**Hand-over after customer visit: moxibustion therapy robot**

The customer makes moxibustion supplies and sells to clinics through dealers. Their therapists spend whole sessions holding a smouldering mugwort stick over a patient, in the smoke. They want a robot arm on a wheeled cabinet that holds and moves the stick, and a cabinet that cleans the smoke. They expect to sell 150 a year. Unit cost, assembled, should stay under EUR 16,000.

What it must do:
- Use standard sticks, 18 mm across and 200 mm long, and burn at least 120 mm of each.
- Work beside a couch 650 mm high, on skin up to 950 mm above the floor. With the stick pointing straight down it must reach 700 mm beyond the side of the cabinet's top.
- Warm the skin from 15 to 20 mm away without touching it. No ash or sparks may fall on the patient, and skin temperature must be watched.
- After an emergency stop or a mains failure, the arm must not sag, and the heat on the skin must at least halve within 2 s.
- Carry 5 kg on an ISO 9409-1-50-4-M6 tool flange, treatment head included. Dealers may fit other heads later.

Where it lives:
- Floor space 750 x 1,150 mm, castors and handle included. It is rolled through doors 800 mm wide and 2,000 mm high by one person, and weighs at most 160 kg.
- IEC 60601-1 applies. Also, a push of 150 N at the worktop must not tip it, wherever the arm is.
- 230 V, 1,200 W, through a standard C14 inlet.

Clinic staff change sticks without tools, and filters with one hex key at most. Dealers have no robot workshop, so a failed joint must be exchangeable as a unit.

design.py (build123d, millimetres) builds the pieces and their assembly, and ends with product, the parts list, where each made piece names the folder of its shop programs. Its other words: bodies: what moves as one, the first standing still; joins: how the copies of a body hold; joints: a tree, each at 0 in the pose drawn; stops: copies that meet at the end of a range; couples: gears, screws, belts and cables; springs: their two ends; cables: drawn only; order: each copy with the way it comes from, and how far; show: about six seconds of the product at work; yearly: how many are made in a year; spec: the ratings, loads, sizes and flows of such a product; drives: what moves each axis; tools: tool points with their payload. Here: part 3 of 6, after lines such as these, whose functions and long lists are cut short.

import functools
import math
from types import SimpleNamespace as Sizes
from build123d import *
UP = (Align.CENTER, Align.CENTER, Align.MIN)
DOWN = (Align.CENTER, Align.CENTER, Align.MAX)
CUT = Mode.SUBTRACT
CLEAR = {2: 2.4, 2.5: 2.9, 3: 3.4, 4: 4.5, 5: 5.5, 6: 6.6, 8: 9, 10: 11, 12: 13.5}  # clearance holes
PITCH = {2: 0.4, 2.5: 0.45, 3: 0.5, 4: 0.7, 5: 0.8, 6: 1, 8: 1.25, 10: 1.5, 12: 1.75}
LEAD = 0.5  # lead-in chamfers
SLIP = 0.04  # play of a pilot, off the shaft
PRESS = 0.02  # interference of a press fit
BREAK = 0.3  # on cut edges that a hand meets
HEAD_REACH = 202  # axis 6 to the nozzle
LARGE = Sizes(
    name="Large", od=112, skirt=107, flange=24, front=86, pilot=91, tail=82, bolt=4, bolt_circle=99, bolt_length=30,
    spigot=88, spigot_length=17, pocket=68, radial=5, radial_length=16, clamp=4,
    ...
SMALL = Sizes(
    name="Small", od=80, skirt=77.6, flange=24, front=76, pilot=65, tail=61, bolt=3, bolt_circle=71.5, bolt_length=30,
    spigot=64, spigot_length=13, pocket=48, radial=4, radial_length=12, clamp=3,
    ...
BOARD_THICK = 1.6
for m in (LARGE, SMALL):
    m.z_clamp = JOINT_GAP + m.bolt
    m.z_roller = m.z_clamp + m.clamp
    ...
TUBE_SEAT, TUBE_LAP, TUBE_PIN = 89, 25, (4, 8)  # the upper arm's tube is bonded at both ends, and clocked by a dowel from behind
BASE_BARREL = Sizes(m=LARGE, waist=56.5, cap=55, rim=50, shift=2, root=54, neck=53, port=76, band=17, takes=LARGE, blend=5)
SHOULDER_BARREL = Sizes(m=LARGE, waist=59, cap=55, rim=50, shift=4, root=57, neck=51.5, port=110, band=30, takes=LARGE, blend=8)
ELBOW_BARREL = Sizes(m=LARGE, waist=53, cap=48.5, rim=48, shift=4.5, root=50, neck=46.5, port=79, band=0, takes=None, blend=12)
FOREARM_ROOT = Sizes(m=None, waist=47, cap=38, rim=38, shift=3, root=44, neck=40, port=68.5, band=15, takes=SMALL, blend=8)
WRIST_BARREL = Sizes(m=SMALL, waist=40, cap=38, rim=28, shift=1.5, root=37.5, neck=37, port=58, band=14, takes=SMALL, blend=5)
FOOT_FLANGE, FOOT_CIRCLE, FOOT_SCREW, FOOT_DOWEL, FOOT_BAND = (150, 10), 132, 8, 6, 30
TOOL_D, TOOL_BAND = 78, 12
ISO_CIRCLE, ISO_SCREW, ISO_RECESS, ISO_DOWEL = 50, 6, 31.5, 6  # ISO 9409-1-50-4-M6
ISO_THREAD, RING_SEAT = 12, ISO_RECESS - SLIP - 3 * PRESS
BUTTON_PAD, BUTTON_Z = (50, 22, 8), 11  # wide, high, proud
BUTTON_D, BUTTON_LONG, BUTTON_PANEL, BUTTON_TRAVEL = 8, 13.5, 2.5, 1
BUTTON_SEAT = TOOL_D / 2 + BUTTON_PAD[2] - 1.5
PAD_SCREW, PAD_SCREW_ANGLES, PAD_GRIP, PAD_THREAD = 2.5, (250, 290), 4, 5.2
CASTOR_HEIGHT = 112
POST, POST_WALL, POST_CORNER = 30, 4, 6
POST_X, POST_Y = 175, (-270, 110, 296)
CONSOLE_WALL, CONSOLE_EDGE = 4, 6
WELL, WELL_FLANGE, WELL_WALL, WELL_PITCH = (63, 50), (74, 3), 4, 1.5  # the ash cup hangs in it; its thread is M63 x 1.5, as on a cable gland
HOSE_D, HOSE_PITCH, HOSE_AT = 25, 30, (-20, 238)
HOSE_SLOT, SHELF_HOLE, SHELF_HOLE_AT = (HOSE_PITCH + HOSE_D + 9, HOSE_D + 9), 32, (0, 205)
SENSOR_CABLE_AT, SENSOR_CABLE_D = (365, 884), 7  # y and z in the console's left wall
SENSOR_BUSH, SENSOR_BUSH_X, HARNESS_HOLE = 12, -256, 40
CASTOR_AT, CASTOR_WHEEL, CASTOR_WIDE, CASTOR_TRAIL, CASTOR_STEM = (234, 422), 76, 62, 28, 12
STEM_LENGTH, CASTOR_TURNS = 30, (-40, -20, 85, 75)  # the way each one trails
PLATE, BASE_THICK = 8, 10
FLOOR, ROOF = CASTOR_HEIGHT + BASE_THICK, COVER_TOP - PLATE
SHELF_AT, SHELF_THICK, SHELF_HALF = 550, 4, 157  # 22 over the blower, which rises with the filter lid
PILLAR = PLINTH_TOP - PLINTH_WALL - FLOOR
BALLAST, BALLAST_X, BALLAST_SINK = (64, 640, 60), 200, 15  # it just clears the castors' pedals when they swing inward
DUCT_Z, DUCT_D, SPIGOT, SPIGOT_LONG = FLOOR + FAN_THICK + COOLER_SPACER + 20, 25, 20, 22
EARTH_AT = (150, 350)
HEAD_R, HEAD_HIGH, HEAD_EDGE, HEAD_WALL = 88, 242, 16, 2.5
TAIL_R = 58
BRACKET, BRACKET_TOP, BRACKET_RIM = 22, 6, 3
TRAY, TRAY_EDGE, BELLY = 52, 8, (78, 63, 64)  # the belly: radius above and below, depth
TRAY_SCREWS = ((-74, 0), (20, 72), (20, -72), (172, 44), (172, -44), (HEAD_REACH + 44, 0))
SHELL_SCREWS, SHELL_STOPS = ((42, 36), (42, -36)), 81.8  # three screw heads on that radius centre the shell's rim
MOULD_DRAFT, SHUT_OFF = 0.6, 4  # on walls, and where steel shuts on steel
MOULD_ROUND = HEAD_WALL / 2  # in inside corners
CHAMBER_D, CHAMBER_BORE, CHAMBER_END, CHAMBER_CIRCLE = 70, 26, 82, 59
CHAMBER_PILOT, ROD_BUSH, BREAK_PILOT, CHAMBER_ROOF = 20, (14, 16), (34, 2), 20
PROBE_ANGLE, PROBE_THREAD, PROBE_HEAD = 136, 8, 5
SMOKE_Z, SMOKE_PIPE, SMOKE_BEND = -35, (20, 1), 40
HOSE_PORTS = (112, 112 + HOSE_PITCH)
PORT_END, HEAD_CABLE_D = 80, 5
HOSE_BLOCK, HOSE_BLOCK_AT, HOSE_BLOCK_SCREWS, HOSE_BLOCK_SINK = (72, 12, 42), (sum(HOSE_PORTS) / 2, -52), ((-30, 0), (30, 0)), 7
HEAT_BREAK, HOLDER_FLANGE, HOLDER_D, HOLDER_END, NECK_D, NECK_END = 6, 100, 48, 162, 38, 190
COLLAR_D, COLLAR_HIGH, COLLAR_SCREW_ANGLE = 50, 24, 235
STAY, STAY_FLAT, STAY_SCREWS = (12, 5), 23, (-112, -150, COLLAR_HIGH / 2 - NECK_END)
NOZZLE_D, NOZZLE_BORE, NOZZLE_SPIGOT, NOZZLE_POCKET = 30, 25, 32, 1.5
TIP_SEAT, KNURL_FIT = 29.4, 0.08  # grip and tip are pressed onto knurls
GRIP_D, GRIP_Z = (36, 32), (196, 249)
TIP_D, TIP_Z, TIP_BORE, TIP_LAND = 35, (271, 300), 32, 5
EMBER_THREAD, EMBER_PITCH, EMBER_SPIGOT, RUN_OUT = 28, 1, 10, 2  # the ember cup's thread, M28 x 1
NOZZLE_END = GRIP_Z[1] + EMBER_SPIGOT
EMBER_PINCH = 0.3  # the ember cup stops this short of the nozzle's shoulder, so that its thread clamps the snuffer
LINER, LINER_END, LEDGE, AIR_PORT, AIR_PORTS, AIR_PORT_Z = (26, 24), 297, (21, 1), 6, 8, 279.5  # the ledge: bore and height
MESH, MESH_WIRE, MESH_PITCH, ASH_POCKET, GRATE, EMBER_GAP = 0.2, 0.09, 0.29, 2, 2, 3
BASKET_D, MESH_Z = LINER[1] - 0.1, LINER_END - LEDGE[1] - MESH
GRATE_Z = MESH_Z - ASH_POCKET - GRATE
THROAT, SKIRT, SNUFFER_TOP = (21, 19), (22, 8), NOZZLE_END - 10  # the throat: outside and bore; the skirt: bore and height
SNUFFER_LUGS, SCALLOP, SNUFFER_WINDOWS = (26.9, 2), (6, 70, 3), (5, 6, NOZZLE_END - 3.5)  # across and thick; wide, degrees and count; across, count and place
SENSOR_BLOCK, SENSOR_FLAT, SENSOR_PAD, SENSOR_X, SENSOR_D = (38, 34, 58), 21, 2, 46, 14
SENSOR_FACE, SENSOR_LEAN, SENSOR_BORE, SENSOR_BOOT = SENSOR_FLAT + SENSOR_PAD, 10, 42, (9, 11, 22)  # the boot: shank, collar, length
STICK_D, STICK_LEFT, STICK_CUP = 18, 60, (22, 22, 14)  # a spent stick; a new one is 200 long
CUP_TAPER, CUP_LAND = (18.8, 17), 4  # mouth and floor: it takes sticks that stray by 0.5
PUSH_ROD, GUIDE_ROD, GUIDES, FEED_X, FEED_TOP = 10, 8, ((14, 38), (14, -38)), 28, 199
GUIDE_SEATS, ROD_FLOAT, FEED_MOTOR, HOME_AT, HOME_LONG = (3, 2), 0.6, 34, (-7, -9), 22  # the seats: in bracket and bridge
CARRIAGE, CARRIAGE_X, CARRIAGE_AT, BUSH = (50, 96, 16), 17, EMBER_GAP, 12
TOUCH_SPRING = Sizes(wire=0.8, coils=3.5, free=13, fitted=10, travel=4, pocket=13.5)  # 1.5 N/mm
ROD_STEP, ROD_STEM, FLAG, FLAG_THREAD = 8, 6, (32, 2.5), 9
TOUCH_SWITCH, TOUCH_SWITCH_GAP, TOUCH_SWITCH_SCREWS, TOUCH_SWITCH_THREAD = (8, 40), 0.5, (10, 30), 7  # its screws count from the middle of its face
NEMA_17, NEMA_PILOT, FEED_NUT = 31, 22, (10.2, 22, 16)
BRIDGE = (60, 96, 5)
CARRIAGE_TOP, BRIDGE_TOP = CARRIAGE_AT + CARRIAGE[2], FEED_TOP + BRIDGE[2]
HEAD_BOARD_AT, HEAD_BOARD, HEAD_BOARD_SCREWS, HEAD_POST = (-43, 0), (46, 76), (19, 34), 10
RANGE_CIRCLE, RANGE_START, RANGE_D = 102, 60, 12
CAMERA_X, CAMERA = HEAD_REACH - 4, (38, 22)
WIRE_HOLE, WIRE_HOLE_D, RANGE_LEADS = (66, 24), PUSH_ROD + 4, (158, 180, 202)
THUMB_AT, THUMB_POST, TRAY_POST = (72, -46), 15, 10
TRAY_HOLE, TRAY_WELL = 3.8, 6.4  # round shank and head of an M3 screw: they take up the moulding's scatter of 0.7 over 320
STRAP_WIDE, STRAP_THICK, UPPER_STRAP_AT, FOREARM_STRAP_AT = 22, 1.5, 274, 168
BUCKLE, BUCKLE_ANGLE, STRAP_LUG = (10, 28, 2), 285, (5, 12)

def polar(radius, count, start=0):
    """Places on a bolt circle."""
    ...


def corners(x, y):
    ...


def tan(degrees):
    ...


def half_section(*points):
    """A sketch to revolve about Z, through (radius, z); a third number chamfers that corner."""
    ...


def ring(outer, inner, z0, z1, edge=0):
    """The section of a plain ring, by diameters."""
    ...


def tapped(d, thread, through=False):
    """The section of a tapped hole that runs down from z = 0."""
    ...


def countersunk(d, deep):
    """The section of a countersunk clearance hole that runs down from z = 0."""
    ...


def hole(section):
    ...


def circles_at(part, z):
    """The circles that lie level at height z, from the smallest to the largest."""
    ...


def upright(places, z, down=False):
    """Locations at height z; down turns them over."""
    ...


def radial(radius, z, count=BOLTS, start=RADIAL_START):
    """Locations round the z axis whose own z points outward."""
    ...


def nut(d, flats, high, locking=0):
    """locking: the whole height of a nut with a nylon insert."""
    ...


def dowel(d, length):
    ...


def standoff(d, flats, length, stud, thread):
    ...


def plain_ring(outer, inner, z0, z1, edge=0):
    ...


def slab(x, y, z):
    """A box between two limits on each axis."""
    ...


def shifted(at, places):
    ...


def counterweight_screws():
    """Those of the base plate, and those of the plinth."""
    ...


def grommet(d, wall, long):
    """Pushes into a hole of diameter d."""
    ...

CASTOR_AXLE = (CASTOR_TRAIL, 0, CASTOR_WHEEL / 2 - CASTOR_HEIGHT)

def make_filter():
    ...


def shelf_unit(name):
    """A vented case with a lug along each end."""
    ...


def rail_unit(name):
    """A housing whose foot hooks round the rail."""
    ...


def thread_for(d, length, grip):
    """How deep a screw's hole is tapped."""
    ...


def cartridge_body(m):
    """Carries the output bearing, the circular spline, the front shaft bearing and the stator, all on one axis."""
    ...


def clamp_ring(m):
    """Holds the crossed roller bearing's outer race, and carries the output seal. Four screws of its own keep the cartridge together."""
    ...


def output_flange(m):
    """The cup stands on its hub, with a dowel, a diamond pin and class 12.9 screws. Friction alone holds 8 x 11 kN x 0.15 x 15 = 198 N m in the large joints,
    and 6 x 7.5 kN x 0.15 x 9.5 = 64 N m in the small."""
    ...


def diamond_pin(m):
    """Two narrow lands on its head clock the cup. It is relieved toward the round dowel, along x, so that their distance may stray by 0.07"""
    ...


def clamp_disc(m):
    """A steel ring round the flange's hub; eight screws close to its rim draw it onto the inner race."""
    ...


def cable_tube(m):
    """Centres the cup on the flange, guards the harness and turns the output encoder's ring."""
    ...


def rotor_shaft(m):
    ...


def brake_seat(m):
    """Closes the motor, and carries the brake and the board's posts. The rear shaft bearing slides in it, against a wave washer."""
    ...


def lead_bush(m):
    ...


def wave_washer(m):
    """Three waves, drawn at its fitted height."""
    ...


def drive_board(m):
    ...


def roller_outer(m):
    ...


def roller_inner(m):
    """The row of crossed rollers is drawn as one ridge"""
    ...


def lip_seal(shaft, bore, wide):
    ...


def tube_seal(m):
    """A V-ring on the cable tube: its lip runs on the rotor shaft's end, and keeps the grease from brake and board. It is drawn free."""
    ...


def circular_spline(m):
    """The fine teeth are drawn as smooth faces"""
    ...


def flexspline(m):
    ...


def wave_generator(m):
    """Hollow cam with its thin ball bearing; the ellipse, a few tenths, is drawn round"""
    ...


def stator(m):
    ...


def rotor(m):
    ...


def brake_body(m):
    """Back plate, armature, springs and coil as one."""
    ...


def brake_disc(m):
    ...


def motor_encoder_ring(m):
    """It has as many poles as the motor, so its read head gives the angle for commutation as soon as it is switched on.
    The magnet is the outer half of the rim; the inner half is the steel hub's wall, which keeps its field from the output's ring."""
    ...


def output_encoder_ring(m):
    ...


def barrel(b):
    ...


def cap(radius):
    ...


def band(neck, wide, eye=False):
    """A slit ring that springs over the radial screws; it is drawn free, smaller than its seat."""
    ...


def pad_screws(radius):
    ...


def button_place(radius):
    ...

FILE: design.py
def make_button_pad():
    """Carries the hand-guiding button."""
    wide, high, proud = BUTTON_PAD
    with BuildPart() as pad:
        with BuildSketch(Plane.XZ.offset(20)):
            with Locations((0, high / 2 + 0.5)):
                RectangleRounded(wide, high, 7)
        extrude(amount=30)
        Cylinder(TOOL_D / 2 + proud, 60, mode=Mode.INTERSECT)
        fillet(max(pad.faces().filter_by(GeomType.CYLINDER), key=lambda f: f.area).edges(), 3)
        Cylinder(TOOL_D / 2, 60, mode=CUT)
        with Locations(button_place(BUTTON_SEAT)):
            Cylinder(BUTTON_D / 2 + 1.25, proud, align=UP, mode=CUT)
            Cylinder(BUTTON_D / 2 + 0.15, proud, align=DOWN, mode=CUT)
        with Locations(button_place(BUTTON_SEAT - BUTTON_PANEL)):
            Cylinder(BUTTON_D / 2 + 3, proud, align=DOWN, mode=CUT)  # for its nut
        with Locations(*pad_screws(TOOL_D / 2 + PAD_GRIP)):
            Cylinder(PAD_SCREW, proud, align=UP, mode=CUT)
            Cylinder(CLEAR[PAD_SCREW] / 2, proud, align=DOWN, mode=CUT)
    return pad.part


def make_guiding_button_body():
    r = BUTTON_D / 2
    with BuildPart() as body:
        revolve(half_section((0, -BUTTON_LONG), (r, -BUTTON_LONG, 0.3), (r, 0), (r + 1, 0), (r + 1, 1.5, 0.5), (r - 0.95, 1.5), (r - 0.95, -2 - BUTTON_TRAVEL), (0, -2 - BUTTON_TRAVEL)), Axis.Z)
    return body.part


def make_guiding_button_cap():
    with BuildPart() as part:
        revolve(half_section((0, -2), (BUTTON_D / 2 - 1, -2), (BUTTON_D / 2 - 1, 1.5 + BUTTON_TRAVEL, 0.5), (0, 1.5 + BUTTON_TRAVEL)), Axis.Z)
    return part.part


# ---------------------------------------------------------------- head

def pear(inset=0):
    """The bracket's outline: round the head, and round the flange."""
    lean = math.degrees(math.asin((HEAD_R - TAIL_R) / HEAD_REACH))
    big, small = HEAD_R - inset, TAIL_R - inset
    with BuildSketch() as outline:
        Circle(big)
        with Locations((HEAD_REACH, 0)):
            Circle(small)
        (x, y), = polar(1, 1, 90 - lean)
        Polygon((big * x, -big * y), (HEAD_REACH + small * x, -small * y), (HEAD_REACH + small * x, small * y), (big * x, big * y), align=None)
    return outline.sketch


def head_board_screws():
    return shifted(HEAD_BOARD_AT, corners(*HEAD_BOARD_SCREWS))


def range_leads():
    return [polar(RANGE_CIRCLE / 2, 1, angle)[0] for angle in RANGE_LEADS]


def lead_holes():
    return [WIRE_HOLE] + range_leads() + polar(RANGE_CIRCLE / 2, 1, PROBE_ANGLE)


def bracket_holes():
    """Through holes by diameter, and tapped holes by size."""
    plain = {CLEAR[ISO_SCREW]: shifted((HEAD_REACH, 0), polar(ISO_CIRCLE / 2, 4, 45)), CLEAR[4]: chamber_screws() + list(GUIDES), WIRE_HOLE_D: lead_holes()}
    return plain, {3: head_board_screws() + list(TRAY_SCREWS), 4: [THUMB_AT] + shifted(HOSE_BLOCK_AT, HOSE_BLOCK_SCREWS) + polar(SHELL_STOPS, 3)}


def make_head_bracket():
    """Carries the whole head. Its top lies on the tool flange, ISO 9409-1-50-4-M6."""
    plain, threads = bracket_holes()
    with BuildPart() as bracket:
        extrude(pear(), -BRACKET)
        chamfer(bracket.edges().filter_by(Plane.XY), BREAK)
        extrude(Pos(0, 0, -BRACKET) * pear(BRACKET_RIM), BRACKET - BRACKET_TOP, mode=CUT)
        with Locations((HEAD_REACH, 0)):
            Hole(RING_SEAT / 2)
        Hole(CHAMBER_PILOT / 2)
        with Locations(*GUIDES):
            Hole(GUIDE_ROD / 2, GUIDE_SEATS[0])
        for d, places in (*plain.items(), *threads.items()):
            with Locations(*places):
                Hole(d / 2)
        with Locations(*shifted((HEAD_REACH, 0), polar(ISO_CIRCLE / 2, 1))):
            Hole((ISO_DOWEL - PRESS) / 2)
    return bracket.part


def make_centring_ring():
    """Enters the tool flange's recess"""
    return plain_ring(ISO_RECESS - SLIP, PUSH_ROD + 4, -BRACKET_TOP, 3, LEAD)


def drafted(radius, z0, z1, widens=1):
    """A round post or well with that radius at z0."""
    return hole(half_section((0, z0), (radius, z0), (radius + widens * abs(z1 - z0) * tan(MOULD_DRAFT), z1), (0, z1)))


def shell_body(inset=0):
    """Two wells in its top take the screws that hold it on the motor bridge."""
    with BuildPart() as body:
        add(drafted(HEAD_R - inset, 0, HEAD_HIGH - inset, -1))
        fillet(body.edges().sort_by(Axis.Z)[-1], HEAD_EDGE - inset)
        with Locations(*SHELL_SCREWS):
            add(drafted(4.25 + inset, BRIDGE_TOP + HEAD_WALL - inset, HEAD_HIGH + 1), mode=CUT)
        fillet(circles_at(body, HEAD_HIGH - inset)[:len(SHELL_SCREWS)], MOULD_ROUND)
    return body.part


def make_head_shell():
    with BuildPart() as shell:
        add(shell_body())
        add(shell_body(HEAD_WALL), mode=CUT)
        with Locations(*upright(SHELL_SCREWS, BRIDGE_TOP)):
            Cylinder(CLEAR[4] / 2, HEAD_WALL, align=UP, mode=CUT)
    return shell.part


def tray_body(inset=0):
    with BuildPart() as body:
        loft([Pos(0, 0, -BRACKET) * pear(inset), Pos(0, 0, inset - TRAY) * pear(inset + (TRAY - BRACKET - inset) * tan(2 * MOULD_DRAFT))])
        fillet(body.edges().group_by(Axis.Z)[0], TRAY_EDGE - inset)
        revolve(half_section((0, inset - TRAY), (BELLY[0] - inset, inset - TRAY), (BELLY[1] - inset / 2, inset - BELLY[2]), (0, inset - BELLY[2])), Axis.Z)
        fillet(circles_at(body, inset - TRAY).filter_by(lambda rim: rim.is_closed), MOULD_ROUND + inset)
        fillet(circles_at(body, inset - BELLY[2]), MOULD_ROUND + HEAD_WALL - inset)
    return body.part


def tray_wells():
    """The hollows of the screw posts, open from below."""
    return [Pos(x, y) * drafted(TRAY_WELL / 2, -BRACKET_TOP - HEAD_WALL, -BELLY[2] - 1) for x, y in TRAY_SCREWS] + [Pos(*THUMB_AT) * drafted(CLEAR[6] / 2, -BRACKET_TOP, -BELLY[2] - 1)]


def hose_notch(reach=HEAD_R):
    """Where the hoses pass the tray's wall. Its sides lean, as the mould's halves shut on them."""
    with BuildPart() as room:
        with BuildSketch(Plane.XZ.offset(reach)):
            with Locations((sum(HOSE_PORTS) / 2, SMOKE_Z + 7)):
                notch = Trapezoid(HOSE_PITCH + HOSE_D + 6, 40, 90 - SHUT_OFF, rotation=180)
            fillet(notch.vertices().group_by(Axis.Y)[0], HOSE_D / 2)
        extrude(amount=HEAD_R - 35 - reach)
    return room.part


def make_head_tray():
    """The grey underside, with the seats of three rangefinders and a camera."""
    sensors, posts = polar(RANGE_CIRCLE / 2, 3, RANGE_START), ((TRAY_SCREWS, TRAY_POST), ([THUMB_AT], THUMB_POST))
    with BuildPart() as room:
        add(tray_body(HEAD_WALL))
        for places, d in posts:
            with Locations(*places):
                add(drafted(d / 2, -BRACKET_TOP, -BELLY[2]), mode=CUT)
            fillet(room.edges(Select.NEW).filter_by_position(Axis.Z, -BELLY[2], TRAY_EDGE - TRAY), MOULD_ROUND)  # the posts' roots
        with Locations(*sensors):
            add(drafted(RANGE_D / 2 + 2, -TRAY, -BELLY[2]), mode=CUT)
        fillet(room.edges(Select.NEW), MOULD_ROUND)
    with BuildPart() as tray:
        add(tray_body())
        add(room.part, mode=CUT)
        for places, d in posts:
            with Locations(*places):
                add(drafted(d / 2, -BRACKET_TOP, -BRACKET))
        add(tray_wells(), mode=CUT)
        with Locations(*TRAY_SCREWS):
            Hole(TRAY_HOLE / 2)
        with Locations(*sensors):
            add(drafted(RANGE_D / 2 + 0.05, -BELLY[2], 1 - TRAY), mode=CUT)
        Hole(CHAMBER_D / 2 + 1)
        with Locations((CAMERA_X, 0)):
            Hole(CAMERA[1] / 2 + 0.2)
        add(hose_notch(), mode=CUT)
    return tray.part


def chamber_screws():
    return polar(CHAMBER_CIRCLE / 2, 3, 60)


def probe_place():
    return radial(CHAMBER_D / 2, SMOKE_Z, 1, PROBE_ANGLE)[0]


def make_smoke_chamber():
    """Hangs under the bracket, centred by a pilot, holds the push rod's bush, and turns the smoke into the pipe; only its lower end shows."""
    r, pilot, bush, recess = CHAMBER_D / 2, (CHAMBER_PILOT - SLIP) / 2, ROD_BUSH[0] / 2, BREAK_PILOT[0] / 2
    with BuildPart() as chamber:
        revolve(half_section((CHAMBER_BORE / 2, BREAK_PILOT[1] - CHAMBER_END), (recess, BREAK_PILOT[1] - CHAMBER_END), (recess, -CHAMBER_END, LEAD), (r, -CHAMBER_END, 1), (r, -BRACKET_TOP, LEAD),
                             (pilot, -BRACKET_TOP), (pilot, -LEAD, LEAD), (bush, -LEAD, LEAD), (bush, -CHAMBER_ROOF), (CHAMBER_BORE / 2, -CHAMBER_ROOF)), Axis.Z)
        with Locations(*upright(chamber_screws(), -BRACKET_TOP), *upright(chamber_screws(), -CHAMBER_END, down=True)):
            add(hole(tapped(4, 10)), mode=CUT)
        with Locations(*radial(r, SMOKE_Z, 1, 0)):
            CounterBoreHole(SMOKE_PIPE[0] / 2 - SMOKE_PIPE[1], SMOKE_PIPE[0] / 2 + 0.05, 14, r - 5)
        with Locations(probe_place()):
            CounterBoreHole((6 - PITCH[6]) / 2, 3, PROBE_THREAD + 2, r - 5)
    return chamber.part


def make_push_rod_bush():
    """Seals the chamber, and its sharp lower edge scrapes the tar off the rod"""
    return plain_ring(ROD_BUSH[0] + 3 * PRESS, PUSH_ROD + 0.1, -CHAMBER_ROOF, ROD_BUSH[1] - CHAMBER_ROOF)


def make_smoke_probe():
    """The smoke's warmth tells whether the stick burns"""
    with BuildPart() as probe:
        with BuildSketch():
            RegularPolygon(5, 6, major_radius=False)
        extrude(amount=PROBE_HEAD)
        Cylinder(3, PROBE_THREAD, align=DOWN)
        Cylinder(1.5, (CHAMBER_D - CHAMBER_BORE) / 2 + 4, align=DOWN)
    return probe.part


SMOKE_START = CHAMBER_D / 2 - 14


def make_smoke_pipe():
    """From the chamber to the hose"""
    x, bend = HOSE_PORTS[0], SMOKE_BEND
    with BuildPart() as pipe:
        with BuildLine() as path:
            Line((SMOKE_START, 0), (x - bend, 0))
            JernArc((x - bend, 0), (1, 0), bend, -90)
            Line((x, -bend), (x, -PORT_END))
        with BuildSketch(Plane.YZ.offset(SMOKE_START)):
            Circle(SMOKE_PIPE[0] / 2)
            Circle(SMOKE_PIPE[0] / 2 - SMOKE_PIPE[1], mode=CUT)
        sweep(path=path.wire())
    return pipe.part


def hose_block_ports():
    return [(x - HOSE_BLOCK_AT[0], 0, SMOKE_Z) for x in HOSE_PORTS]


def make_hose_block():
    """Takes the pull of both hoses into the bracket"""
    with BuildPart() as block:
        with Locations((0, 0, -BRACKET_TOP)):
            Box(*HOSE_BLOCK, align=DOWN)
        with Locations(*[Pos(*port) * Rot(90, 0, 0) for port in hose_block_ports()]):
            Hole(SPIGOT / 2 + 0.05)
        with Locations(*upright(HOSE_BLOCK_SCREWS, -BRACKET_TOP - HOSE_BLOCK[2], down=True)):
            CounterBoreHole(CLEAR[4] / 2, 4, HOSE_BLOCK_SINK)
    return block.part


def make_conduit_grommet():
    """Grips the head's cable where it leaves the conduit"""
    r, bore = SPIGOT / 2 + 0.05, HEAD_CABLE_D / 2
    with BuildPart() as part:
        revolve(half_section((bore, -3.5), (r, -3.5, LEAD), (r, 0), (r + 2, 0), (r + 2, 2, LEAD), (bore, 2)), Axis.Z)
    return part.part


def make_heat_break():
    """Its two pilots keep the nozzle on the push rod's axis."""
    r, pilot, long, top, foot = CHAMBER_D / 2 - 0.5, BREAK_PILOT[0] / 2 - 0.05, BREAK_PILOT[1] - 0.2, -CHAMBER_END, -CHAMBER_END - HEAT_BREAK
    with BuildPart() as part:
        revolve(half_section((CHAMBER_BORE / 2, foot - long), (pilot, foot - long, 0.3), (pilot, foot), (r, foot, 0.3), (r, top, 0.3), (pilot, top), (pilot, top + long, 0.3), (CHAMBER_BORE / 2, top + long)), Axis.Z)
        with Locations(*chamber_screws()):
            Hole(CLEAR[4] / 2)
    return part.part


def sensor_screw_heights():
    return [-HOLDER_FLANGE - 8, -HOLDER_FLANGE - SENSOR_BLOCK[2] + 8]


def stay_screws(radius=STAY_FLAT):
    return [radial(radius, z, 1, 180)[0] for z in STAY_SCREWS]


def make_nozzle_holder():
    top, recess = -CHAMBER_END - HEAT_BREAK, BREAK_PILOT[0] / 2
    with BuildPart() as holder:
        revolve(half_section((NOZZLE_SPIGOT / 2, -NECK_END, LEAD), (NECK_D / 2, -NECK_END, LEAD), (NECK_D / 2, -HOLDER_END), (HOLDER_D / 2, -HOLDER_END, 1), (HOLDER_D / 2, -HOLDER_FLANGE),
                             (CHAMBER_D / 2, -HOLDER_FLANGE, 1), (CHAMBER_D / 2, top, 1), (recess, top, LEAD), (recess, top - BREAK_PILOT[1]), (CHAMBER_BORE / 2, top - BREAK_PILOT[1]),
                             (CHAMBER_BORE / 2, -HOLDER_END - 3), (NOZZLE_SPIGOT / 2, -HOLDER_END - 3)), Axis.Z)
        for flat in ((SENSOR_FLAT, HOLDER_D), (-HOLDER_D, -STAY_FLAT)):
            add(slab(flat, (-HOLDER_D, HOLDER_D), (-HOLDER_END, -HOLDER_FLANGE)), mode=CUT)
        with Locations(*stay_screws()[:2]):
            Hole(1.5, STAY_FLAT - 10)
        with Locations(*upright(chamber_screws(), -HOLDER_FLANGE, down=True)):
            CounterBoreHole(CLEAR[4] / 2, 4, 4.5, HOLDER_FLANGE + top)
        with Locations(*[Pos(SENSOR_FLAT, 0, z) * Rot(0, 90, 0) for z in sensor_screw_heights()]):
            Hole(2, SENSOR_FLAT - 10)
        with Locations(*radial(NECK_D / 2, COLLAR_HIGH / 2 - NECK_END, 1, COLLAR_SCREW_ANGLE)):
            Hole(CLEAR[5] / 2, 6)
    return holder.part


def make_nozzle_collar():
    """Knurled outside. Its set screw passes the holder's neck and stands in a pocket of the nozzle, which so can neither drop nor turn."""
    with BuildPart() as collar:
        revolve(ring(COLLAR_D, NECK_D + 0.1, -NECK_END, COLLAR_HIGH - NECK_END, 1), Axis.Z)
        add(slab((-COLLAR_D, -STAY_FLAT), (-COLLAR_D, COLLAR_D), (-NECK_END, COLLAR_HIGH - NECK_END)), mode=CUT)
        with Locations(*radial(COLLAR_D / 2, COLLAR_HIGH / 2 - NECK_END, 1, COLLAR_SCREW_ANGLE)):
            Hole(2.5, 10)
        with Locations(stay_screws()[2]):
            Hole(1.5, 10)
    return collar.part

def stay_outline():
    """Lying flat: y is the head's z."""
    with BuildSketch() as bar:
        with Locations((0, -(HOLDER_FLANGE + NECK_END) / 2)):
            RectangleRounded(STAY[0], NECK_END - HOLDER_FLANGE - 1, 2)
    return bar.sketch


def make_collar_stay():
    """Hangs the collar from the holder."""
    with BuildPart() as stay:
        extrude(stay_outline(), STAY[1])
        with Locations(*[(0, z) for z in STAY_SCREWS]):
            Hole(CLEAR[3] / 2)
    return stay.part


def make_set_screw():
    with BuildPart() as part:
        revolve(half_section((0, -10), (2.5, -10, 0.7), (2.5, 0), (0, 0)), Axis.Z)
        with BuildSketch():
            RegularPolygon(1.25, 6, major_radius=False)
        extrude(amount=-2.5, mode=CUT)
    return part.part


def make_nozzle():
    """Stays in the head when a stick is changed: the ember cup comes off its thread."""
    r, spigot = NOZZLE_D / 2, NOZZLE_SPIGOT / 2 - SLIP / 2
    with BuildPart() as nozzle:
        revolve(half_section((NOZZLE_BORE / 2, -NOZZLE_END), (EMBER_THREAD / 2, -NOZZLE_END, 0.7), (EMBER_THREAD / 2, -GRIP_Z[1]), (r, -GRIP_Z[1]), (r, -GRIP_Z[0]), (spigot, -GRIP_Z[0]),
                             (spigot, -HOLDER_END - 3, LEAD), (NOZZLE_BORE / 2, -HOLDER_END - 3, LEAD)), Axis.Z)
        with Locations(*radial(spigot, COLLAR_HIGH / 2 - NECK_END, 1, 0)):
            Hole(CLEAR[5] / 2, NOZZLE_POCKET)
    return nozzle.part


def ember_cup_section(thread=EMBER_THREAD):
    top, start, seat, foot, bore = -GRIP_Z[1] - EMBER_PINCH, -GRIP_Z[1] - RUN_OUT, -TIP_Z[0] - TIP_LAND, -LINER_END, (EMBER_THREAD - EMBER_PITCH) / 2
    threaded = [(thread / 2, start)] + [(thread / 2, -NOZZLE_END - RUN_OUT), (bore, -NOZZLE_END - RUN_OUT)] * (thread / 2 > bore)
    return half_section((LEDGE[0] / 2, foot), (LINER[0] / 2, foot), (LINER[0] / 2, seat), (TIP_SEAT / 2, seat, LEAD), (TIP_SEAT / 2, -TIP_Z[0]), (NOZZLE_D / 2, -TIP_Z[0]), (NOZZLE_D / 2, top),
                        (EMBER_THREAD / 2 + 0.1, top), (EMBER_THREAD / 2 + 0.1, start), *threaded, (bore, seat + 3), (LINER[1] / 2, seat + 1.5),
                        (LINER[1] / 2, foot + LEDGE[1]), (LEDGE[0] / 2, foot + LEDGE[1]))


def air_ports():
    return radial(LINER[0] / 2, -AIR_PORT_Z, AIR_PORTS, 0)


def make_ember_cup():
    """It is unscrewed by the tip to change the stick. Gauze, ash ring, grate and snuffer are welded into one basket, which stands on its ledge. Only its upper end shows.
    Air: the blower draws through the gap between tip and cup, in at the ports and up round the snuffer. The throat leaves 0.5 round the stick, so only a tenth
        of the 50 l/min passes gauze and ember; the rest cools tip and snuffer, and thins the smoke.
    Heat: an ember of 600 C, 11 inside the tip, gives 29.6 kW/m2. Gauze and grate pass 0.48 x 0.76 of it, so skin 15 from the tip gets 29.6 x 0.36 x 81 / (81 + 26 x 26) = 1.1 kW/m2, and 0.8 at 20.
    Ash: it crumbles through the grate onto the gauze. What passes openings of 0.2 falls at 0.34 m/s at most, and the 1.0 m/s in the tip's mouth takes it back up.
        Every two minutes the feed lifts the stick past the snuffer's windows, and the blower draws 250 l/min for 2 s: 6 m/s over the gauze, which carries crumbs of 2 (4 m/s) to the trap."""
    with BuildPart() as cup:
        revolve(ember_cup_section(), Axis.Z)
        with Locations(*air_ports()):
            Hole(AIR_PORT / 2, 4)
    return cup.part


def make_nozzle_grip():
    """Of laminate, so that it can be touched."""
    bore = (NOZZLE_D - KNURL_FIT) / 2
    with BuildPart() as grip:
        revolve(half_section((bore, -GRIP_Z[1]), (GRIP_D[1] / 2 + 0.5, -GRIP_Z[1]), (GRIP_D[0] / 2, -GRIP_Z[0] - 18), (GRIP_D[0] / 2, -GRIP_Z[0], 1), (bore, -GRIP_Z[0], LEAD)), Axis.Z)
    return grip.part


def make_nozzle_tip():
    """Keeps the skin from the mesh. It is held above the ports, and the drawn air runs between it and the hot end of the ember cup."""
    seat, ledge = (TIP_SEAT - KNURL_FIT) / 2, -TIP_Z[0] - TIP_LAND
    with BuildPart() as tip:
        revolve(half_section((TIP_BORE / 2, -TIP_Z[1]), (TIP_D / 2, -TIP_Z[1], LEAD), (TIP_D / 2, -TIP_Z[0], LEAD), (seat, -TIP_Z[0], LEAD), (seat, ledge), (TIP_BORE / 2, ledge)), Axis.Z)
    return tip.part


def make_ash_mesh():
    """Woven gauze with openings of 0.2, which holds sparks and ash and bears no load; seven wires are drawn as one"""
    pitch, opening = 7 * MESH_PITCH, 7 * (MESH_PITCH - MESH_WIRE)
    with BuildSketch() as openings:
        with GridLocations(pitch, pitch, 10, 10):
            Rectangle(opening, opening)
        Circle(LEDGE[0] / 2, mode=Mode.INTERSECT)
    with BuildPart() as mesh:
        Cylinder(BASKET_D / 2, MESH, align=DOWN)
        extrude(openings.sketch, -MESH, mode=CUT)
    return mesh.part


def make_ash_ring():
    """Holds the gauze's rim on the ledge, and leaves a pocket for ash under the grate"""
    return plain_ring(BASKET_D, LEDGE[0], 0, ASH_POCKET)


def grate_outline():
    with BuildSketch() as grate:
        Circle(BASKET_D / 2)
        Circle(BASKET_D / 2 - GRATE, mode=CUT)
        for turn in (0, 90):
            Rectangle(BASKET_D - GRATE, GRATE, rotation=turn)
    return grate.sketch


def make_ember_grate():
    """Stops the stick 4 over the gauze. The feed's touch of 9 N bends its bars with 8 MPa, and a stall of 100 N with 94, against 110 at 600 C"""
    with BuildPart() as grate:
        extrude(grate_outline(), GRATE)
    return grate.part


def snuffer_section(waist=THROAT[0]):
    outer, bore, lug, throat, under = THROAT[0] / 2, THROAT[1] / 2, SNUFFER_LUGS[0] / 2, SKIRT[1] - GRATE_Z, -NOZZLE_END - SNUFFER_LUGS[1]
    shoulder = [(BASKET_D / 2, throat + 1), (outer, throat + 1)] * (waist < BASKET_D)
    return half_section((SKIRT[0] / 2, -GRATE_Z), (BASKET_D / 2, -GRATE_Z), *shoulder, (waist / 2, under), (lug, under), (lug, -NOZZLE_END), (outer, -NOZZLE_END),
                        (outer, -SNUFFER_TOP), (bore, -SNUFFER_TOP, LEAD), (bore, throat), (SKIRT[0] / 2, throat))


def snuffer_scallops():
    """The middle lines of the draught's ways between the lugs."""
    wide, span, count = SCALLOP
    return [Edge.make_circle((THROAT[0] + wide) / 2 + 0.1, Plane.XY, k * 360 / count, k * 360 / count + span) for k in range(count)]


def snuffer_windows():
    return radial(THROAT[0] / 2, -SNUFFER_WINDOWS[2], SNUFFER_WINDOWS[1], 0)


def make_snuffer():
    """The stick burns in its skirt. Drawn back by 18, the ember stands in the middle of a throat 26 long, which cools and starves it while the draught passes outside.
    The nozzle's end bears on its three lugs."""
    with BuildPart() as snuffer:
        revolve(snuffer_section(), Axis.Z)
        with BuildSketch(Plane.XY.offset(-NOZZLE_END)):
            for arc in snuffer_scallops():
                SlotArc(arc, SCALLOP[0])
        extrude(amount=-SNUFFER_LUGS[1], mode=CUT)
        with Locations(*snuffer_windows()):
            Hole(SNUFFER_WINDOWS[0] / 2, 3)
    return snuffer.part


SENSOR_CABLE_Z, SENSOR_END, KNOB_UP, SCREEN_SCREW = -HOLDER_FLANGE - 18, SENSOR_FACE + SENSOR_BLOCK[0], 14, (41, -HOLDER_FLANGE - 23)
SENSOR_AIM = Pos(SENSOR_X, 0, -HOLDER_FLANGE - SENSOR_BLOCK[2]) * Rot(0, SENSOR_LEAN, 0)


def sensor_knob(out):
    return SENSOR_AIM * Pos(0, -out, KNOB_UP) * Rot(90, 0, 0)


def screen_screw():
    """Takes the cable's screen to the block."""
    return Pos(SCREEN_SCREW[0], -SENSOR_BLOCK[1] / 2, SCREEN_SCREW[1]) * Rot(90, 0, 0)


def make_sensor_block():
    """The skin thermometer leans in it, and a knob clamps it. Its beam just clears the tip, which hides the very middle of the warmed spot,
    and meets skin 25 below the tip at 16 from the axis: inside the spot, where the skin gets two thirds of the middle's heat."""
    long, wide, high = SENSOR_BLOCK
    with BuildPart() as block:
        add(slab((SENSOR_FACE, SENSOR_END), (-wide / 2, wide / 2), (-HOLDER_FLANGE - high, -HOLDER_FLANGE)))
        with Locations(*[Pos(SENSOR_END, 0, z) * Rot(0, 90, 0) for z in sensor_screw_heights()]):
            CounterBoreHole(CLEAR[4] / 2, 4, long - 6)
        with Locations(SENSOR_AIM * Rot(180, 0, 0)):
            Hole(SENSOR_D / 2 + 0.1, SENSOR_BORE)
        with Locations(Pos(SENSOR_END, 0, SENSOR_CABLE_Z) * Rot(0, 90, 0)):
            Hole(SENSOR_BOOT[0] / 2, SENSOR_END - SENSOR_X)
        with Locations(sensor_knob(wide / 2)):
            Hole(2.5, wide / 2)
        with Locations(screen_screw()):
            add(hole(tapped(4, thread_for(4, 6, 0))), mode=CUT)
    return block.part


def sensor_pad_outline():
    """Lying flat: y is the head's z."""
    with BuildSketch() as pad:
        with Locations((0, -HOLDER_FLANGE - SENSOR_BLOCK[2] / 2)):
            RectangleRounded(SENSOR_BLOCK[1] - 10, SENSOR_BLOCK[2] - 1, 2)
        with Locations(*[(0, z) for z in sensor_screw_heights()]):
            Circle(CLEAR[4] / 2, mode=CUT)
    return pad.sketch


def make_sensor_pad():
    """Keeps the holder's warmth from the thermometer"""
    with BuildPart() as pad:
        extrude(sensor_pad_outline(), SENSOR_PAD)
    return pad.part


def make_sensor_cable_boot():
    (shank, collar, long), bore = SENSOR_BOOT, SENSOR_CABLE_D / 2
    with BuildPart() as boot:
        revolve(half_section((bore, -4), (shank / 2, -4, 0.3), (shank / 2, 0), (collar / 2, 0), (bore + 0.8, long), (bore, long)), Axis.Z)
    return boot.part


def make_skin_thermometer():
    return dowel(SENSOR_D, 34)


def thumb_screw(d, length, head, high, collar_d, collar):
    with BuildPart() as part:
        revolve(half_section((0, -length), (d / 2, -length, 0.1 * d), (d / 2, 0), (collar_d / 2, 0), (collar_d / 2, collar), (head / 2, collar, 0.5), (head / 2, collar + high, 0.5), (0, collar + high)), Axis.Z)
    return part.part


def make_rangefinder():
    with BuildPart() as part:
        revolve(half_section((0, 0), (RANGE_D / 2, 0, 0.5), (RANGE_D / 2, BELLY[2] - TRAY), (RANGE_D / 2 + 1.5, BELLY[2] - TRAY), (RANGE_D / 2 + 1.5, 30), (0, 30)), Axis.Z)
    return part.part


def make_camera():
    with BuildPart() as camera:
        Box(CAMERA[0], CAMERA[0], 12, align=UP)
        Cylinder(CAMERA[1] / 2, HEAD_WALL + 2, align=DOWN)
    return camera.part


EMBER_Z = EMBER_GAP - GRATE_Z
CUP_END = EMBER_Z + STICK_LEFT - STICK_CUP[2]
ROD_END, SPRING_TOP = CUP_END + STICK_CUP[1] - 3, CARRIAGE_AT + TOUCH_SPRING.pocket
SPRING_SEAT = SPRING_TOP - TOUCH_SPRING.fitted
CARRIAGE_SIDE = CARRIAGE_X - CARRIAGE[0] / 2
TOUCH_SWITCH_AT = (CARRIAGE_SIDE - TOUCH_SWITCH[0] / 2, 0, CARRIAGE[2] - TOUCH_SWITCH_GAP - TOUCH_SWITCH[0] / 2)  # on the carriage, under the middle of its face


def make_push_rod():
    """Ground stock. It hangs from the carriage by its flag, and gives way upward against the touch spring until its step meets the pocket's floor"""
    r, stop = PUSH_ROD / 2, SPRING_TOP - TOUCH_SPRING.travel
    with BuildPart() as part:
        revolve(half_section((0, ROD_END), (r, ROD_END, LEAD), (r, SPRING_SEAT), (ROD_STEP / 2, SPRING_SEAT), (ROD_STEP / 2, stop), (ROD_STEM / 2, stop),
                             (ROD_STEM / 2, CARRIAGE_TOP, 0.3), (0, CARRIAGE_TOP)), Axis.Z)
        add(Pos(0, 0, CARRIAGE_TOP) * hole(tapped(3, FLAG_THREAD)), mode=CUT)
        add(Pos(0, 0, ROD_END) * Rot(180, 0, 0) * hole(tapped(4, 10)), mode=CUT)
    return part.part


def make_touch_spring():
    """Its 4.5 N and the rod's weight hold the rod down with 7 N"""
    return plain_ring(PUSH_ROD, PUSH_ROD - 2 * TOUCH_SPRING.wire, 0, TOUCH_SPRING.fitted)


def make_feed_flag():
    """The steel target of home switch and touch switch"""
    with BuildPart() as flag:
        Cylinder(FLAG[0] / 2, FLAG[1], align=UP)
        add(Pos(0, 0, FLAG[1]) * hole(countersunk(3, FLAG[1])), mode=CUT)
    return flag.part


def touch_switch_screws(out=0):
    """In the carriage's side."""
    return [Pos(CARRIAGE_SIDE - out, y, TOUCH_SWITCH_AT[2]) * Rot(0, -90, 0) for y in TOUCH_SWITCH_SCREWS]


def make_touch_switch():
    """Loses the flag when the stick has lifted it by 1.5, at 9 N, and stops the feed with 2.5 to spare."""
    side, long = TOUCH_SWITCH
    with BuildPart() as switch:
        with Locations((0, (long - side) / 2)):
            Box(side, long, side)
        with Locations(*[Pos(0, y) * Rot(0, 90, 0) for y in TOUCH_SWITCH_SCREWS]):
            Hole(CLEAR[3] / 2)
    return switch.part


def make_stick_cup():
    """The stick's cold end is pushed into its taper"""
    r, top, floor, seat = STICK_CUP[0] / 2, CUP_END + STICK_CUP[1], CUP_END + STICK_CUP[2], PUSH_ROD / 2 + 0.05
    with BuildPart() as cup:
        revolve(half_section((CUP_TAPER[0] / 2, CUP_END), (r, CUP_END), (r, top, 2), (seat, top), (seat, ROD_END), (0, ROD_END), (0, floor),
                             (CUP_TAPER[1] / 2, floor), (CUP_TAPER[1] / 2, floor - CUP_LAND)), Axis.Z)
        add(Pos(0, 0, floor) * Rot(180, 0, 0) * hole(countersunk(4, 6)), mode=CUT)
    return cup.part


def make_moxa_stick():
    """Its soft end is drawn as the cup squeezes it."""
    r, end = STICK_D / 2, CUP_TAPER[1] / 2 + PRESS
    squeezed = CUP_LAND + (STICK_CUP[2] - CUP_LAND) * (STICK_D - CUP_TAPER[1]) / (CUP_TAPER[0] - CUP_TAPER[1])
    with BuildPart() as stick:
        revolve(half_section((0, 0), (r, 0), (r, STICK_LEFT - squeezed), (end, STICK_LEFT - CUP_LAND), (end, STICK_LEFT), (0, STICK_LEFT)), Axis.Z)
    return stick.part


def make_guide_rod():
    """Ground stock, tapped M4 at both ends"""
    r, z0, z1 = GUIDE_ROD / 2, -GUIDE_SEATS[0], FEED_TOP + GUIDE_SEATS[1]
    with BuildPart() as part:
        revolve(half_section((0, z0), (r, z0, LEAD), (r, z1, LEAD), (0, z1)), Axis.Z)
        with Locations(Pos(0, 0, z1), Pos(0, 0, z0) * Rot(180, 0, 0)):
            add(hole(tapped(4, 10)), mode=CUT)
    return part.part


def feed_nut_screws():
    return shifted((FEED_X, 0), polar(FEED_NUT[2] / 2, 2, 90))


def chamber_screw_pockets():
    return [(x, y) for x, y in chamber_screws() if x > 0]


def make_carriage():
    """Only the guide rods guide it: the push rod floats in the spring's pocket, and stands where its bush puts it."""
    with BuildPart() as carriage:
        with BuildSketch():
            with Locations((CARRIAGE_X, 0)):
                RectangleRounded(*CARRIAGE[:2], 8)
        extrude(amount=CARRIAGE[2])
        with Locations(*GUIDES):
            Hole(BUSH / 2)
        with Locations((FEED_X, 0)):
            Hole(FEED_NUT[0] / 2 + 0.15)
        with Locations(*feed_nut_screws()):
            Hole(1.5)
        with Locations(Rot(180, 0, 0)):
            CounterBoreHole((ROD_STEM + ROD_FLOAT) / 2, (PUSH_ROD + ROD_FLOAT) / 2, TOUCH_SPRING.pocket)
        with Locations(*touch_switch_screws()):
            add(hole(tapped(3, TOUCH_SWITCH_THREAD)), mode=CUT)
        with Locations(*upright(chamber_screw_pockets(), 0, down=True)):
            Hole(4, 4.5)
    return carriage.part


def make_guide_bush():
    return plain_ring(BUSH + PRESS, GUIDE_ROD + SLIP, 0, CARRIAGE[2], 0.3)


def bridge_outline():
    with BuildSketch() as plate:
        with Locations((FEED_X - 4, 0)):
            RectangleRounded(*BRIDGE[:2], 8)
        with Locations(HOME_AT):
            Circle(9)
        with Locations(*GUIDES):
            Circle(CLEAR[4] / 2, mode=CUT)
        with Locations((FEED_X, 0)):
            Circle(NEMA_PILOT / 2 + 0.25, mode=CUT)  # NEMA 17
    return plate.sketch


def motor_screws():
    return shifted((FEED_X, 0), corners(NEMA_17 / 2, NEMA_17 / 2))


def make_motor_bridge():
    with BuildPart() as bridge:
        extrude(bridge_outline(), BRIDGE[2])
        with Locations(*motor_screws()):
            Hole(CLEAR[3] / 2)
        with Locations(*SHELL_SCREWS):
            Hole(2)
        with Locations(HOME_AT):
            Hole(4)
        with Locations(*upright(GUIDES, 0, down=True)):
            Hole(GUIDE_ROD / 2, GUIDE_SEATS[1])
    return bridge.part


def make_home_switch():
    """Flush with the bridge's underside. It is sure of the steel flag at 1.6, which is 1.1 before the carriage's upper stop"""
    return dowel(8, HOME_LONG)


def make_home_switch_nut():
    return nut(8, 13, 4)


def make_feed_motor():
    with BuildPart() as motor:
        Box(42.3, 42.3, FEED_MOTOR, align=UP)
        chamfer(motor.edges().filter_by(Axis.Z), 4)
        Cylinder(NEMA_PILOT / 2, 2, align=DOWN)
        with Locations((0, 0, -2)):
            Cylinder(4.05, FEED_MOTOR - 8, align=UP, mode=CUT)
        with Locations(*corners(NEMA_17 / 2, NEMA_17 / 2)):
            Cylinder(1.5, 4.5, align=UP, mode=CUT)
    return motor.part


FEED_SCREW = 200


def make_feed_screw():
    with BuildPart() as part:
        revolve(half_section((0, -FEED_SCREW), (4, -FEED_SCREW, 1), (4, FEED_MOTOR - 10.1), (0, FEED_MOTOR - 10.1)), Axis.Z)
    return part.part


def make_feed_nut():
    with BuildPart() as part:
        revolve(half_section((4, -10), (FEED_NUT[0] / 2, -10), (FEED_NUT[0] / 2, 0), (FEED_NUT[1] / 2, 0), (FEED_NUT[1] / 2, 3.5), (4, 3.5)), Axis.Z)
        with Locations(*polar(FEED_NUT[2] / 2, 2, 90)):
            Hole(CLEAR[3] / 2)
    return part.part


def make_head_board():
    with BuildPart() as board:
        with BuildSketch():
            Rectangle(*HEAD_BOARD)
            with Locations(*corners(*HEAD_BOARD_SCREWS)):
                Circle(1.6, mode=CUT)
        extrude(amount=BOARD_THICK)
    return board.part


# ---------------------------------------------------------------- hose fittings

def strap(tube):
    """Round a tube of that radius and the hose that lies on it along x."""
    hose, centre = HOSE_D / 2, tube + HOSE_D / 2 + 0.5
    (x, y), = polar(1, 1, math.degrees(math.acos((tube - hose) / centre)))
    with BuildPart() as part:
        with BuildSketch():
            for grow, mode in ((STRAP_THICK, Mode.ADD), (0, CUT)):
                a, b = tube + grow, hose + grow
                Circle(a, mode=mode)
                with Locations((centre, 0)):
                    Circle(b, mode=mode)
                Polygon((a * x, -a * y), (centre + b * x, -b * y), (centre + b * x, b * y), (a * x, a * y), align=None, mode=mode)
        extrude(amount=STRAP_WIDE / 2, both=True)
    return part.part


def make_hose_strap():
    """Round both hoses."""
    with BuildPart() as part:
        with BuildSketch():
            SlotCenterToCenter(HOSE_PITCH, HOSE_D + 2 * STRAP_THICK)
            with GridLocations(HOSE_PITCH + HOSE_D + STRAP_LUG[0], 0, 2, 1):
                RectangleRounded(*STRAP_LUG, 1.5)  # its buckle, and its doubled end
            SlotCenterToCenter(HOSE_PITCH, HOSE_D, mode=CUT)
        extrude(amount=8, both=True)
    return part.part


def make_strap_buckle():
    with BuildPart() as buckle:
        with BuildSketch():
            RectangleRounded(BUCKLE[1], BUCKLE[0], 3)
            RectangleRounded(BUCKLE[1] - 2 * BUCKLE[2], BUCKLE[0] - 2 * BUCKLE[2], 1, mode=CUT)
        extrude(amount=BUCKLE[2])
    return buckle.part


# ---------------------------------------------------------------- pieces that share a form

def make_castor_nut():
    return nut(12, 18, 10.8, 14.4)


def make_tie_nut():
    return nut(6, 10, 5.2, 7)


def make_inlet_nut():
    return nut(3, 5.5, 2.4)


def make_deck_nut():
    return nut(4, 7, 3.2, 5)


def make_well_nut():
    return nut(WELL[0], 70, 6)


def make_plinth_pillar():
    return standoff(5, 10, PILLAR, 8, 12)


def make_head_board_post():
    return standoff(3, 5.5, HEAD_POST, 6, 7)


def make_coarse_filter():
    return make_filter()


def make_fine_filter():
    return make_filter()


def make_carbon_filter():
    return make_filter()


def make_shelf_grommet():
    return grommet(SHELF_HOLE, 3, SHELF_THICK + 2)


def make_harness_grommet():
    return grommet(HARNESS_HOLE, 3, PLATE + 2)


def make_sensor_cable_bush():
    return grommet(SENSOR_BUSH, (SENSOR_BUSH - SENSOR_CABLE_D - 1) / 2, CONSOLE_WALL + 2)


def make_head_grommet():
    return grommet(WIRE_HOLE_D, 1.5, BRACKET_TOP + 1)


def make_arm_controller():
    return shelf_unit("Arm controller")


def make_arm_supply():
    return shelf_unit("Arm supply")


def make_auxiliary_supply():
    return shelf_unit("Auxiliary supply")


def make_backup_supply():
    return shelf_unit("Backup supply")


def make_buffer_module():
    return shelf_unit("Buffer module")


def make_terminal_block():
    return rail_unit("Terminal block")


def make_safety_relay():
    return rail_unit("Safety relay")


def make_contactor():
    return rail_unit("Contactor")


def make_heater_relay():
    return rail_unit("Heater relay")


def make_igniter_relay():
    return rail_unit("Igniter relay")


def make_fuse_block():
    return rail_unit("Fuse block")


def make_earth_lock_washer():
    return plain_ring(10, 5.3, 0, 0.6)


def make_guide_pin():
    return dowel(6, 32)


def make_igniter_pin():
    return dowel(6, 24)


def make_foot_dowel():
    return dowel(6, 20)


def make_flange_dowel():
    return dowel(6, 12)


def make_tube_dowel():
    return dowel(*TUBE_PIN)


def make_base_barrel():
    return barrel(BASE_BARREL)


def make_shoulder_barrel():
    return barrel(SHOULDER_BARREL)


def make_elbow_barrel():
    return barrel(ELBOW_BARREL)


def make_forearm_root():
    return barrel(FOREARM_ROOT)


def make_wrist_barrel():
    return barrel(WRIST_BARREL)


def make_large_cap():
    return cap(BASE_BARREL.cap)


def make_elbow_cap():
    return cap(ELBOW_BARREL.cap)


def make_small_cap():
    return cap(WRIST_BARREL.cap)


def make_foot_band():
    return band(LARGE.od / 2, FOOT_BAND)


def make_large_band():
    return band(BASE_BARREL.neck, BASE_BARREL.band)


def make_shoulder_band():
    return band(SHOULDER_BARREL.neck, SHOULDER_BARREL.band, eye=True)


def make_forearm_band():
    return band(FOREARM_ROOT.neck, FOREARM_ROOT.band)


def make_wrist_band():
    return band(WRIST_BARREL.neck, WRIST_BARREL.band)


def make_light_ring():
    return band(TOOL_D / 2, TOOL_BAND)


def make_guiding_button_nut():
    return nut(BUTTON_D, 10, 2)


def make_large_cartridge_body():
    return cartridge_body(LARGE)


def make_large_clamp_ring():
    return clamp_ring(LARGE)


def make_large_output_flange():
    return output_flange(LARGE)


def make_large_clamp_disc():
    return clamp_disc(LARGE)


def make_large_cable_tube():
    return cable_tube(LARGE)


def make_large_brake_seat():
    return brake_seat(LARGE)


def make_large_rotor_shaft():
    return rotor_shaft(LARGE)


def make_large_drive_board():
    return drive_board(LARGE)


def make_large_circular_spline():
    return circular_spline(LARGE)


def make_large_flexspline():
    return flexspline(LARGE)


def make_large_wave_generator():
    return wave_generator(LARGE)


def make_shoulder_circular_spline():
    return circular_spline(LARGE)


def make_shoulder_flexspline():
    return flexspline(LARGE)


def make_shoulder_wave_generator():
    return wave_generator(LARGE)


def make_large_stator():
    return stator(LARGE)


def make_large_rotor():
    return rotor(LARGE)


def make_large_output_bearing_outer_race():
    return roller_outer(LARGE)


def make_large_output_bearing_inner_race():
    return roller_inner(LARGE)


def make_large_shaft_bearing_inner_ring():
    return plain_ring(LARGE.ball_split - 0.2, LARGE.ball[0], 0, LARGE.ball[2])


def make_large_shaft_bearing_outer_ring():
    return plain_ring(LARGE.ball[1], LARGE.ball_split + 0.2, 0, LARGE.ball[2], 0.3)


def make_large_brake():
    return brake_body(LARGE)


def make_large_brake_disc():
    return brake_disc(LARGE)


def make_large_motor_encoder_ring():
    return motor_encoder_ring(LARGE)


def make_large_output_encoder_ring():
    return output_encoder_ring(LARGE)


def make_large_output_seal():
    return lip_seal(*LARGE.lip)


def make_large_shaft_seal():
    return lip_seal(*LARGE.shaft_seal)


def make_large_tube_seal():
    return tube_seal(LARGE)


def make_large_lead_bush():
    return lead_bush(LARGE)


def make_large_wave_washer():
    return wave_washer(LARGE)


def make_large_cup_dowel():
    return dowel(*LARGE.pin)


def make_large_diamond_pin():
    return diamond_pin(LARGE)


def make_large_board_post():
    return standoff(3, 5.5, LARGE.post, 6, 7)


def make_small_cartridge_body():
    return cartridge_body(SMALL)


def make_small_clamp_ring():
    return clamp_ring(SMALL)


def make_small_output_flange():
    return output_flange(SMALL)


def make_small_clamp_disc():
    return clamp_disc(SMALL)


def make_small_cable_tube():
    return cable_tube(SMALL)


def make_small_brake_seat():
    return brake_seat(SMALL)


def make_small_rotor_shaft():
    return rotor_shaft(SMALL)


def make_small_drive_board():
    return drive_board(SMALL)


def make_small_circular_spline():
    return circular_spline(SMALL)


def make_small_flexspline():
    return flexspline(SMALL)


def make_small_wave_generator():
    return wave_generator(SMALL)


def make_small_stator():
    return stator(SMALL)


def make_small_rotor():
    return rotor(SMALL)


def make_small_output_bearing_outer_race():
    return roller_outer(SMALL)


def make_small_output_bearing_inner_race():
    return roller_inner(SMALL)


def make_small_shaft_bearing_inner_ring():
    return plain_ring(SMALL.ball_split - 0.2, SMALL.ball[0], 0, SMALL.ball[2])


def make_small_shaft_bearing_outer_ring():
    return plain_ring(SMALL.ball[1], SMALL.ball_split + 0.2, 0, SMALL.ball[2], 0.3)


def make_small_brake():
    return brake_body(SMALL)


def make_small_brake_disc():
    return brake_disc(SMALL)


def make_small_motor_encoder_ring():
    return motor_encoder_ring(SMALL)


def make_small_output_encoder_ring():
    return output_encoder_ring(SMALL)


def make_small_output_seal():
    return lip_seal(*SMALL.lip)


def make_small_shaft_seal():
    return lip_seal(*SMALL.shaft_seal)


def make_small_tube_seal():
    return tube_seal(SMALL)


def make_small_lead_bush():
    return lead_bush(SMALL)


def make_small_wave_washer():
    return wave_washer(SMALL)


def make_small_cup_dowel():
    return dowel(*SMALL.pin)


def make_small_diamond_pin():
    return diamond_pin(SMALL)


def make_small_board_post():
    return standoff(2.5, 5, SMALL.post, 6, 7)


def make_sensor_knob():
    return thumb_screw(5, 12, 15, 5, 10, 1)


def make_tray_thumb_screw():
    return thumb_screw(4, 50, 24, 4, 12, 22)


def make_upper_arm_strap():
    return strap(UPPER_STRAP_R)


def make_forearm_strap():
    return strap(FOREARM_STRAP_R)


# ---------------------------------------------------------------- where each copy stands, and the order of assembly

PLACES, BODIES, FASTENERS = {}, {}, {}
JOINS, JOINTS, COUPLES, DRIVES, ORDER = [], [], [], [], []
X, Y, Z = Vector(1, 0, 0), Vector(0, 1, 0), Vector(0, 0, 1)
OVER = Rot(180, 0, 0)


def point(frame, x=0, y=0, z=0):
    return (frame * Pos(x, y, z)).position


def way(frame, x=0, y=0, z=1):
    return (point(frame, x, y, z) - frame.position).normalized()


def listed(vector):
    return [round(v, 4) for v in vector]


def frame_at(origin, x_dir, z_dir):
    return Plane(origin, x_dir=x_dir, z_dir=z_dir).location


def put(piece, place, body="cabinet"):
    PLACES.setdefault(piece, []).append(place)
    copy = f"{piece}-{len(PLACES[piece])}"
    BODIES.setdefault(body, []).append(copy)
    return copy


def step(copies, direction=None, travel=40):
    copies = [copies] if isinstance(copies, str) else list(copies)
    return {"put": copies, "from": listed(direction), "travel": travel} if direction is not None else {"put": copies}


def along(copies, *moves):
    return {**step(copies), "path": [listed(move) for move in moves]}


def group(name, steps):
    ORDER.append({"group": name, "steps": steps})
    return "@" + name


def screws(kind, d, length, places, body="cabinet", out=()):
    """Puts screws, each with its shank along its place's -z, and gives their steps: one for each direction. out: their further way, where they sit deep.
    Every screw in the arm and the head takes medium thread lock."""
    piece = f"{ {'ISO4762': 'Cap', 'ISO7380': 'Button', 'ISO10642': 'Countersunk'}[kind]} screw M{d}x{length}"
    FASTENERS[piece] = (kind, d, length)
    ways = {}
    for place in places:
        ways.setdefault(tuple(listed(way(place))), []).append(put(piece, place, body))
    return [along(copies, Vector(direction) * (length + 3), *out) if out else step(copies, direction, length + 3) for direction, copies in ways.items()]


def on(frame, places):
    return [frame * place for place in places]


def join(how, one, *others):
    JOINS.extend([one, other, how] for other in others)


def clipped(host, end, out, screw_side, body="cabinet"):
    """The step that puts a hose clip on a spigot's end."""
    clip = put("Hose clip", frame_at(end, screw_side, out), body)
    join("clamp", clip, host)
    return step(clip, out, 14)


# The frame is welded, then takes its castors.
base_plate, top_plate = put("Base plate", Pos(0, 0, CASTOR_HEIGHT)), put("Top plate", Pos(0, 0, ROOF))
posts = {(side, y): put("Rear post" if y == POST_Y[2] else "Door post", Pos(side * POST_X, y, FLOOR) * Rot(0, 0, 90 - 90 * side)) for side in (-1, 1) for y in POST_Y}
rails = [put("Shelf rail", Pos(POST_X - POST / 2, y, SHELF_AT - POST / 2) * Rot(0, -90, 0)) for y in (POST_Y[0], POST_Y[2])]
for post in posts.values():  # MIG fillet welds
    join("weld", post, base_plate, top_plate)
for rail, y in zip(rails, (POST_Y[0], POST_Y[2])):
    join("weld", rail, posts[-1, y], posts[1, y])
cabinet_steps = [step(base_plate), step(posts.values(), Z), step(rails, Z, 360), step(top_plate, Z)]
for corner, (x, y), turn in zip(("front left", "front right", "rear left", "rear right"), corners(*CASTOR_AT), CASTOR_TURNS):
    swivel, castor, wheel = Pos(x, y, CASTOR_HEIGHT) * Rot(0, 0, turn), corner + " castor", corner + " wheel"
    JOINTS += [{"name": castor, "type": "hinge", "on": "cabinet", "moves": castor, "at": listed(swivel.position), "axis": listed(Z)},
               {"name": wheel, "type": "hinge", "on": castor, "moves": wheel, "at": listed(point(swivel, *CASTOR_AXLE)), "axis": listed(way(swivel, 0, 1, 0))}]
    unit = [put("Castor stem", swivel), put("Castor hood", swivel, castor), put("Castor pedal", swivel * Pos(*CASTOR_AXLE), castor)]
    unit += [put(piece, swivel * Pos(*CASTOR_AXLE) * Rot(side, 0, 0), wheel) for piece, side in (("Castor wheels", 90), ("Castor tyre", 90), ("Castor tyre", -90))]
    cabinet_steps += [step(unit, -Z), step(put("Castor nut", Pos(x, y, FLOOR)), Z)]
cabinet_steps += [step(put("Counterweight", Pos(0, 0, FLOOR)), X, 60), step(put("Ballast", Pos(0, 0, CASTOR_HEIGHT)), -Z),
                  *screws("ISO4762", 8, 70, upright(counterweight_screws()[0], CASTOR_HEIGHT - BALLAST[2] + BALLAST_SINK, down=True))]
cabinet_steps += [step(put("Earth lock washer", Pos(*EARTH_AT, FLOOR)), Z), step(put("Earth lug", Pos(*EARTH_AT, FLOOR + 0.6)), Z), *screws("ISO7380", 5, 10, upright([EARTH_AT], FLOOR + 1.4))]
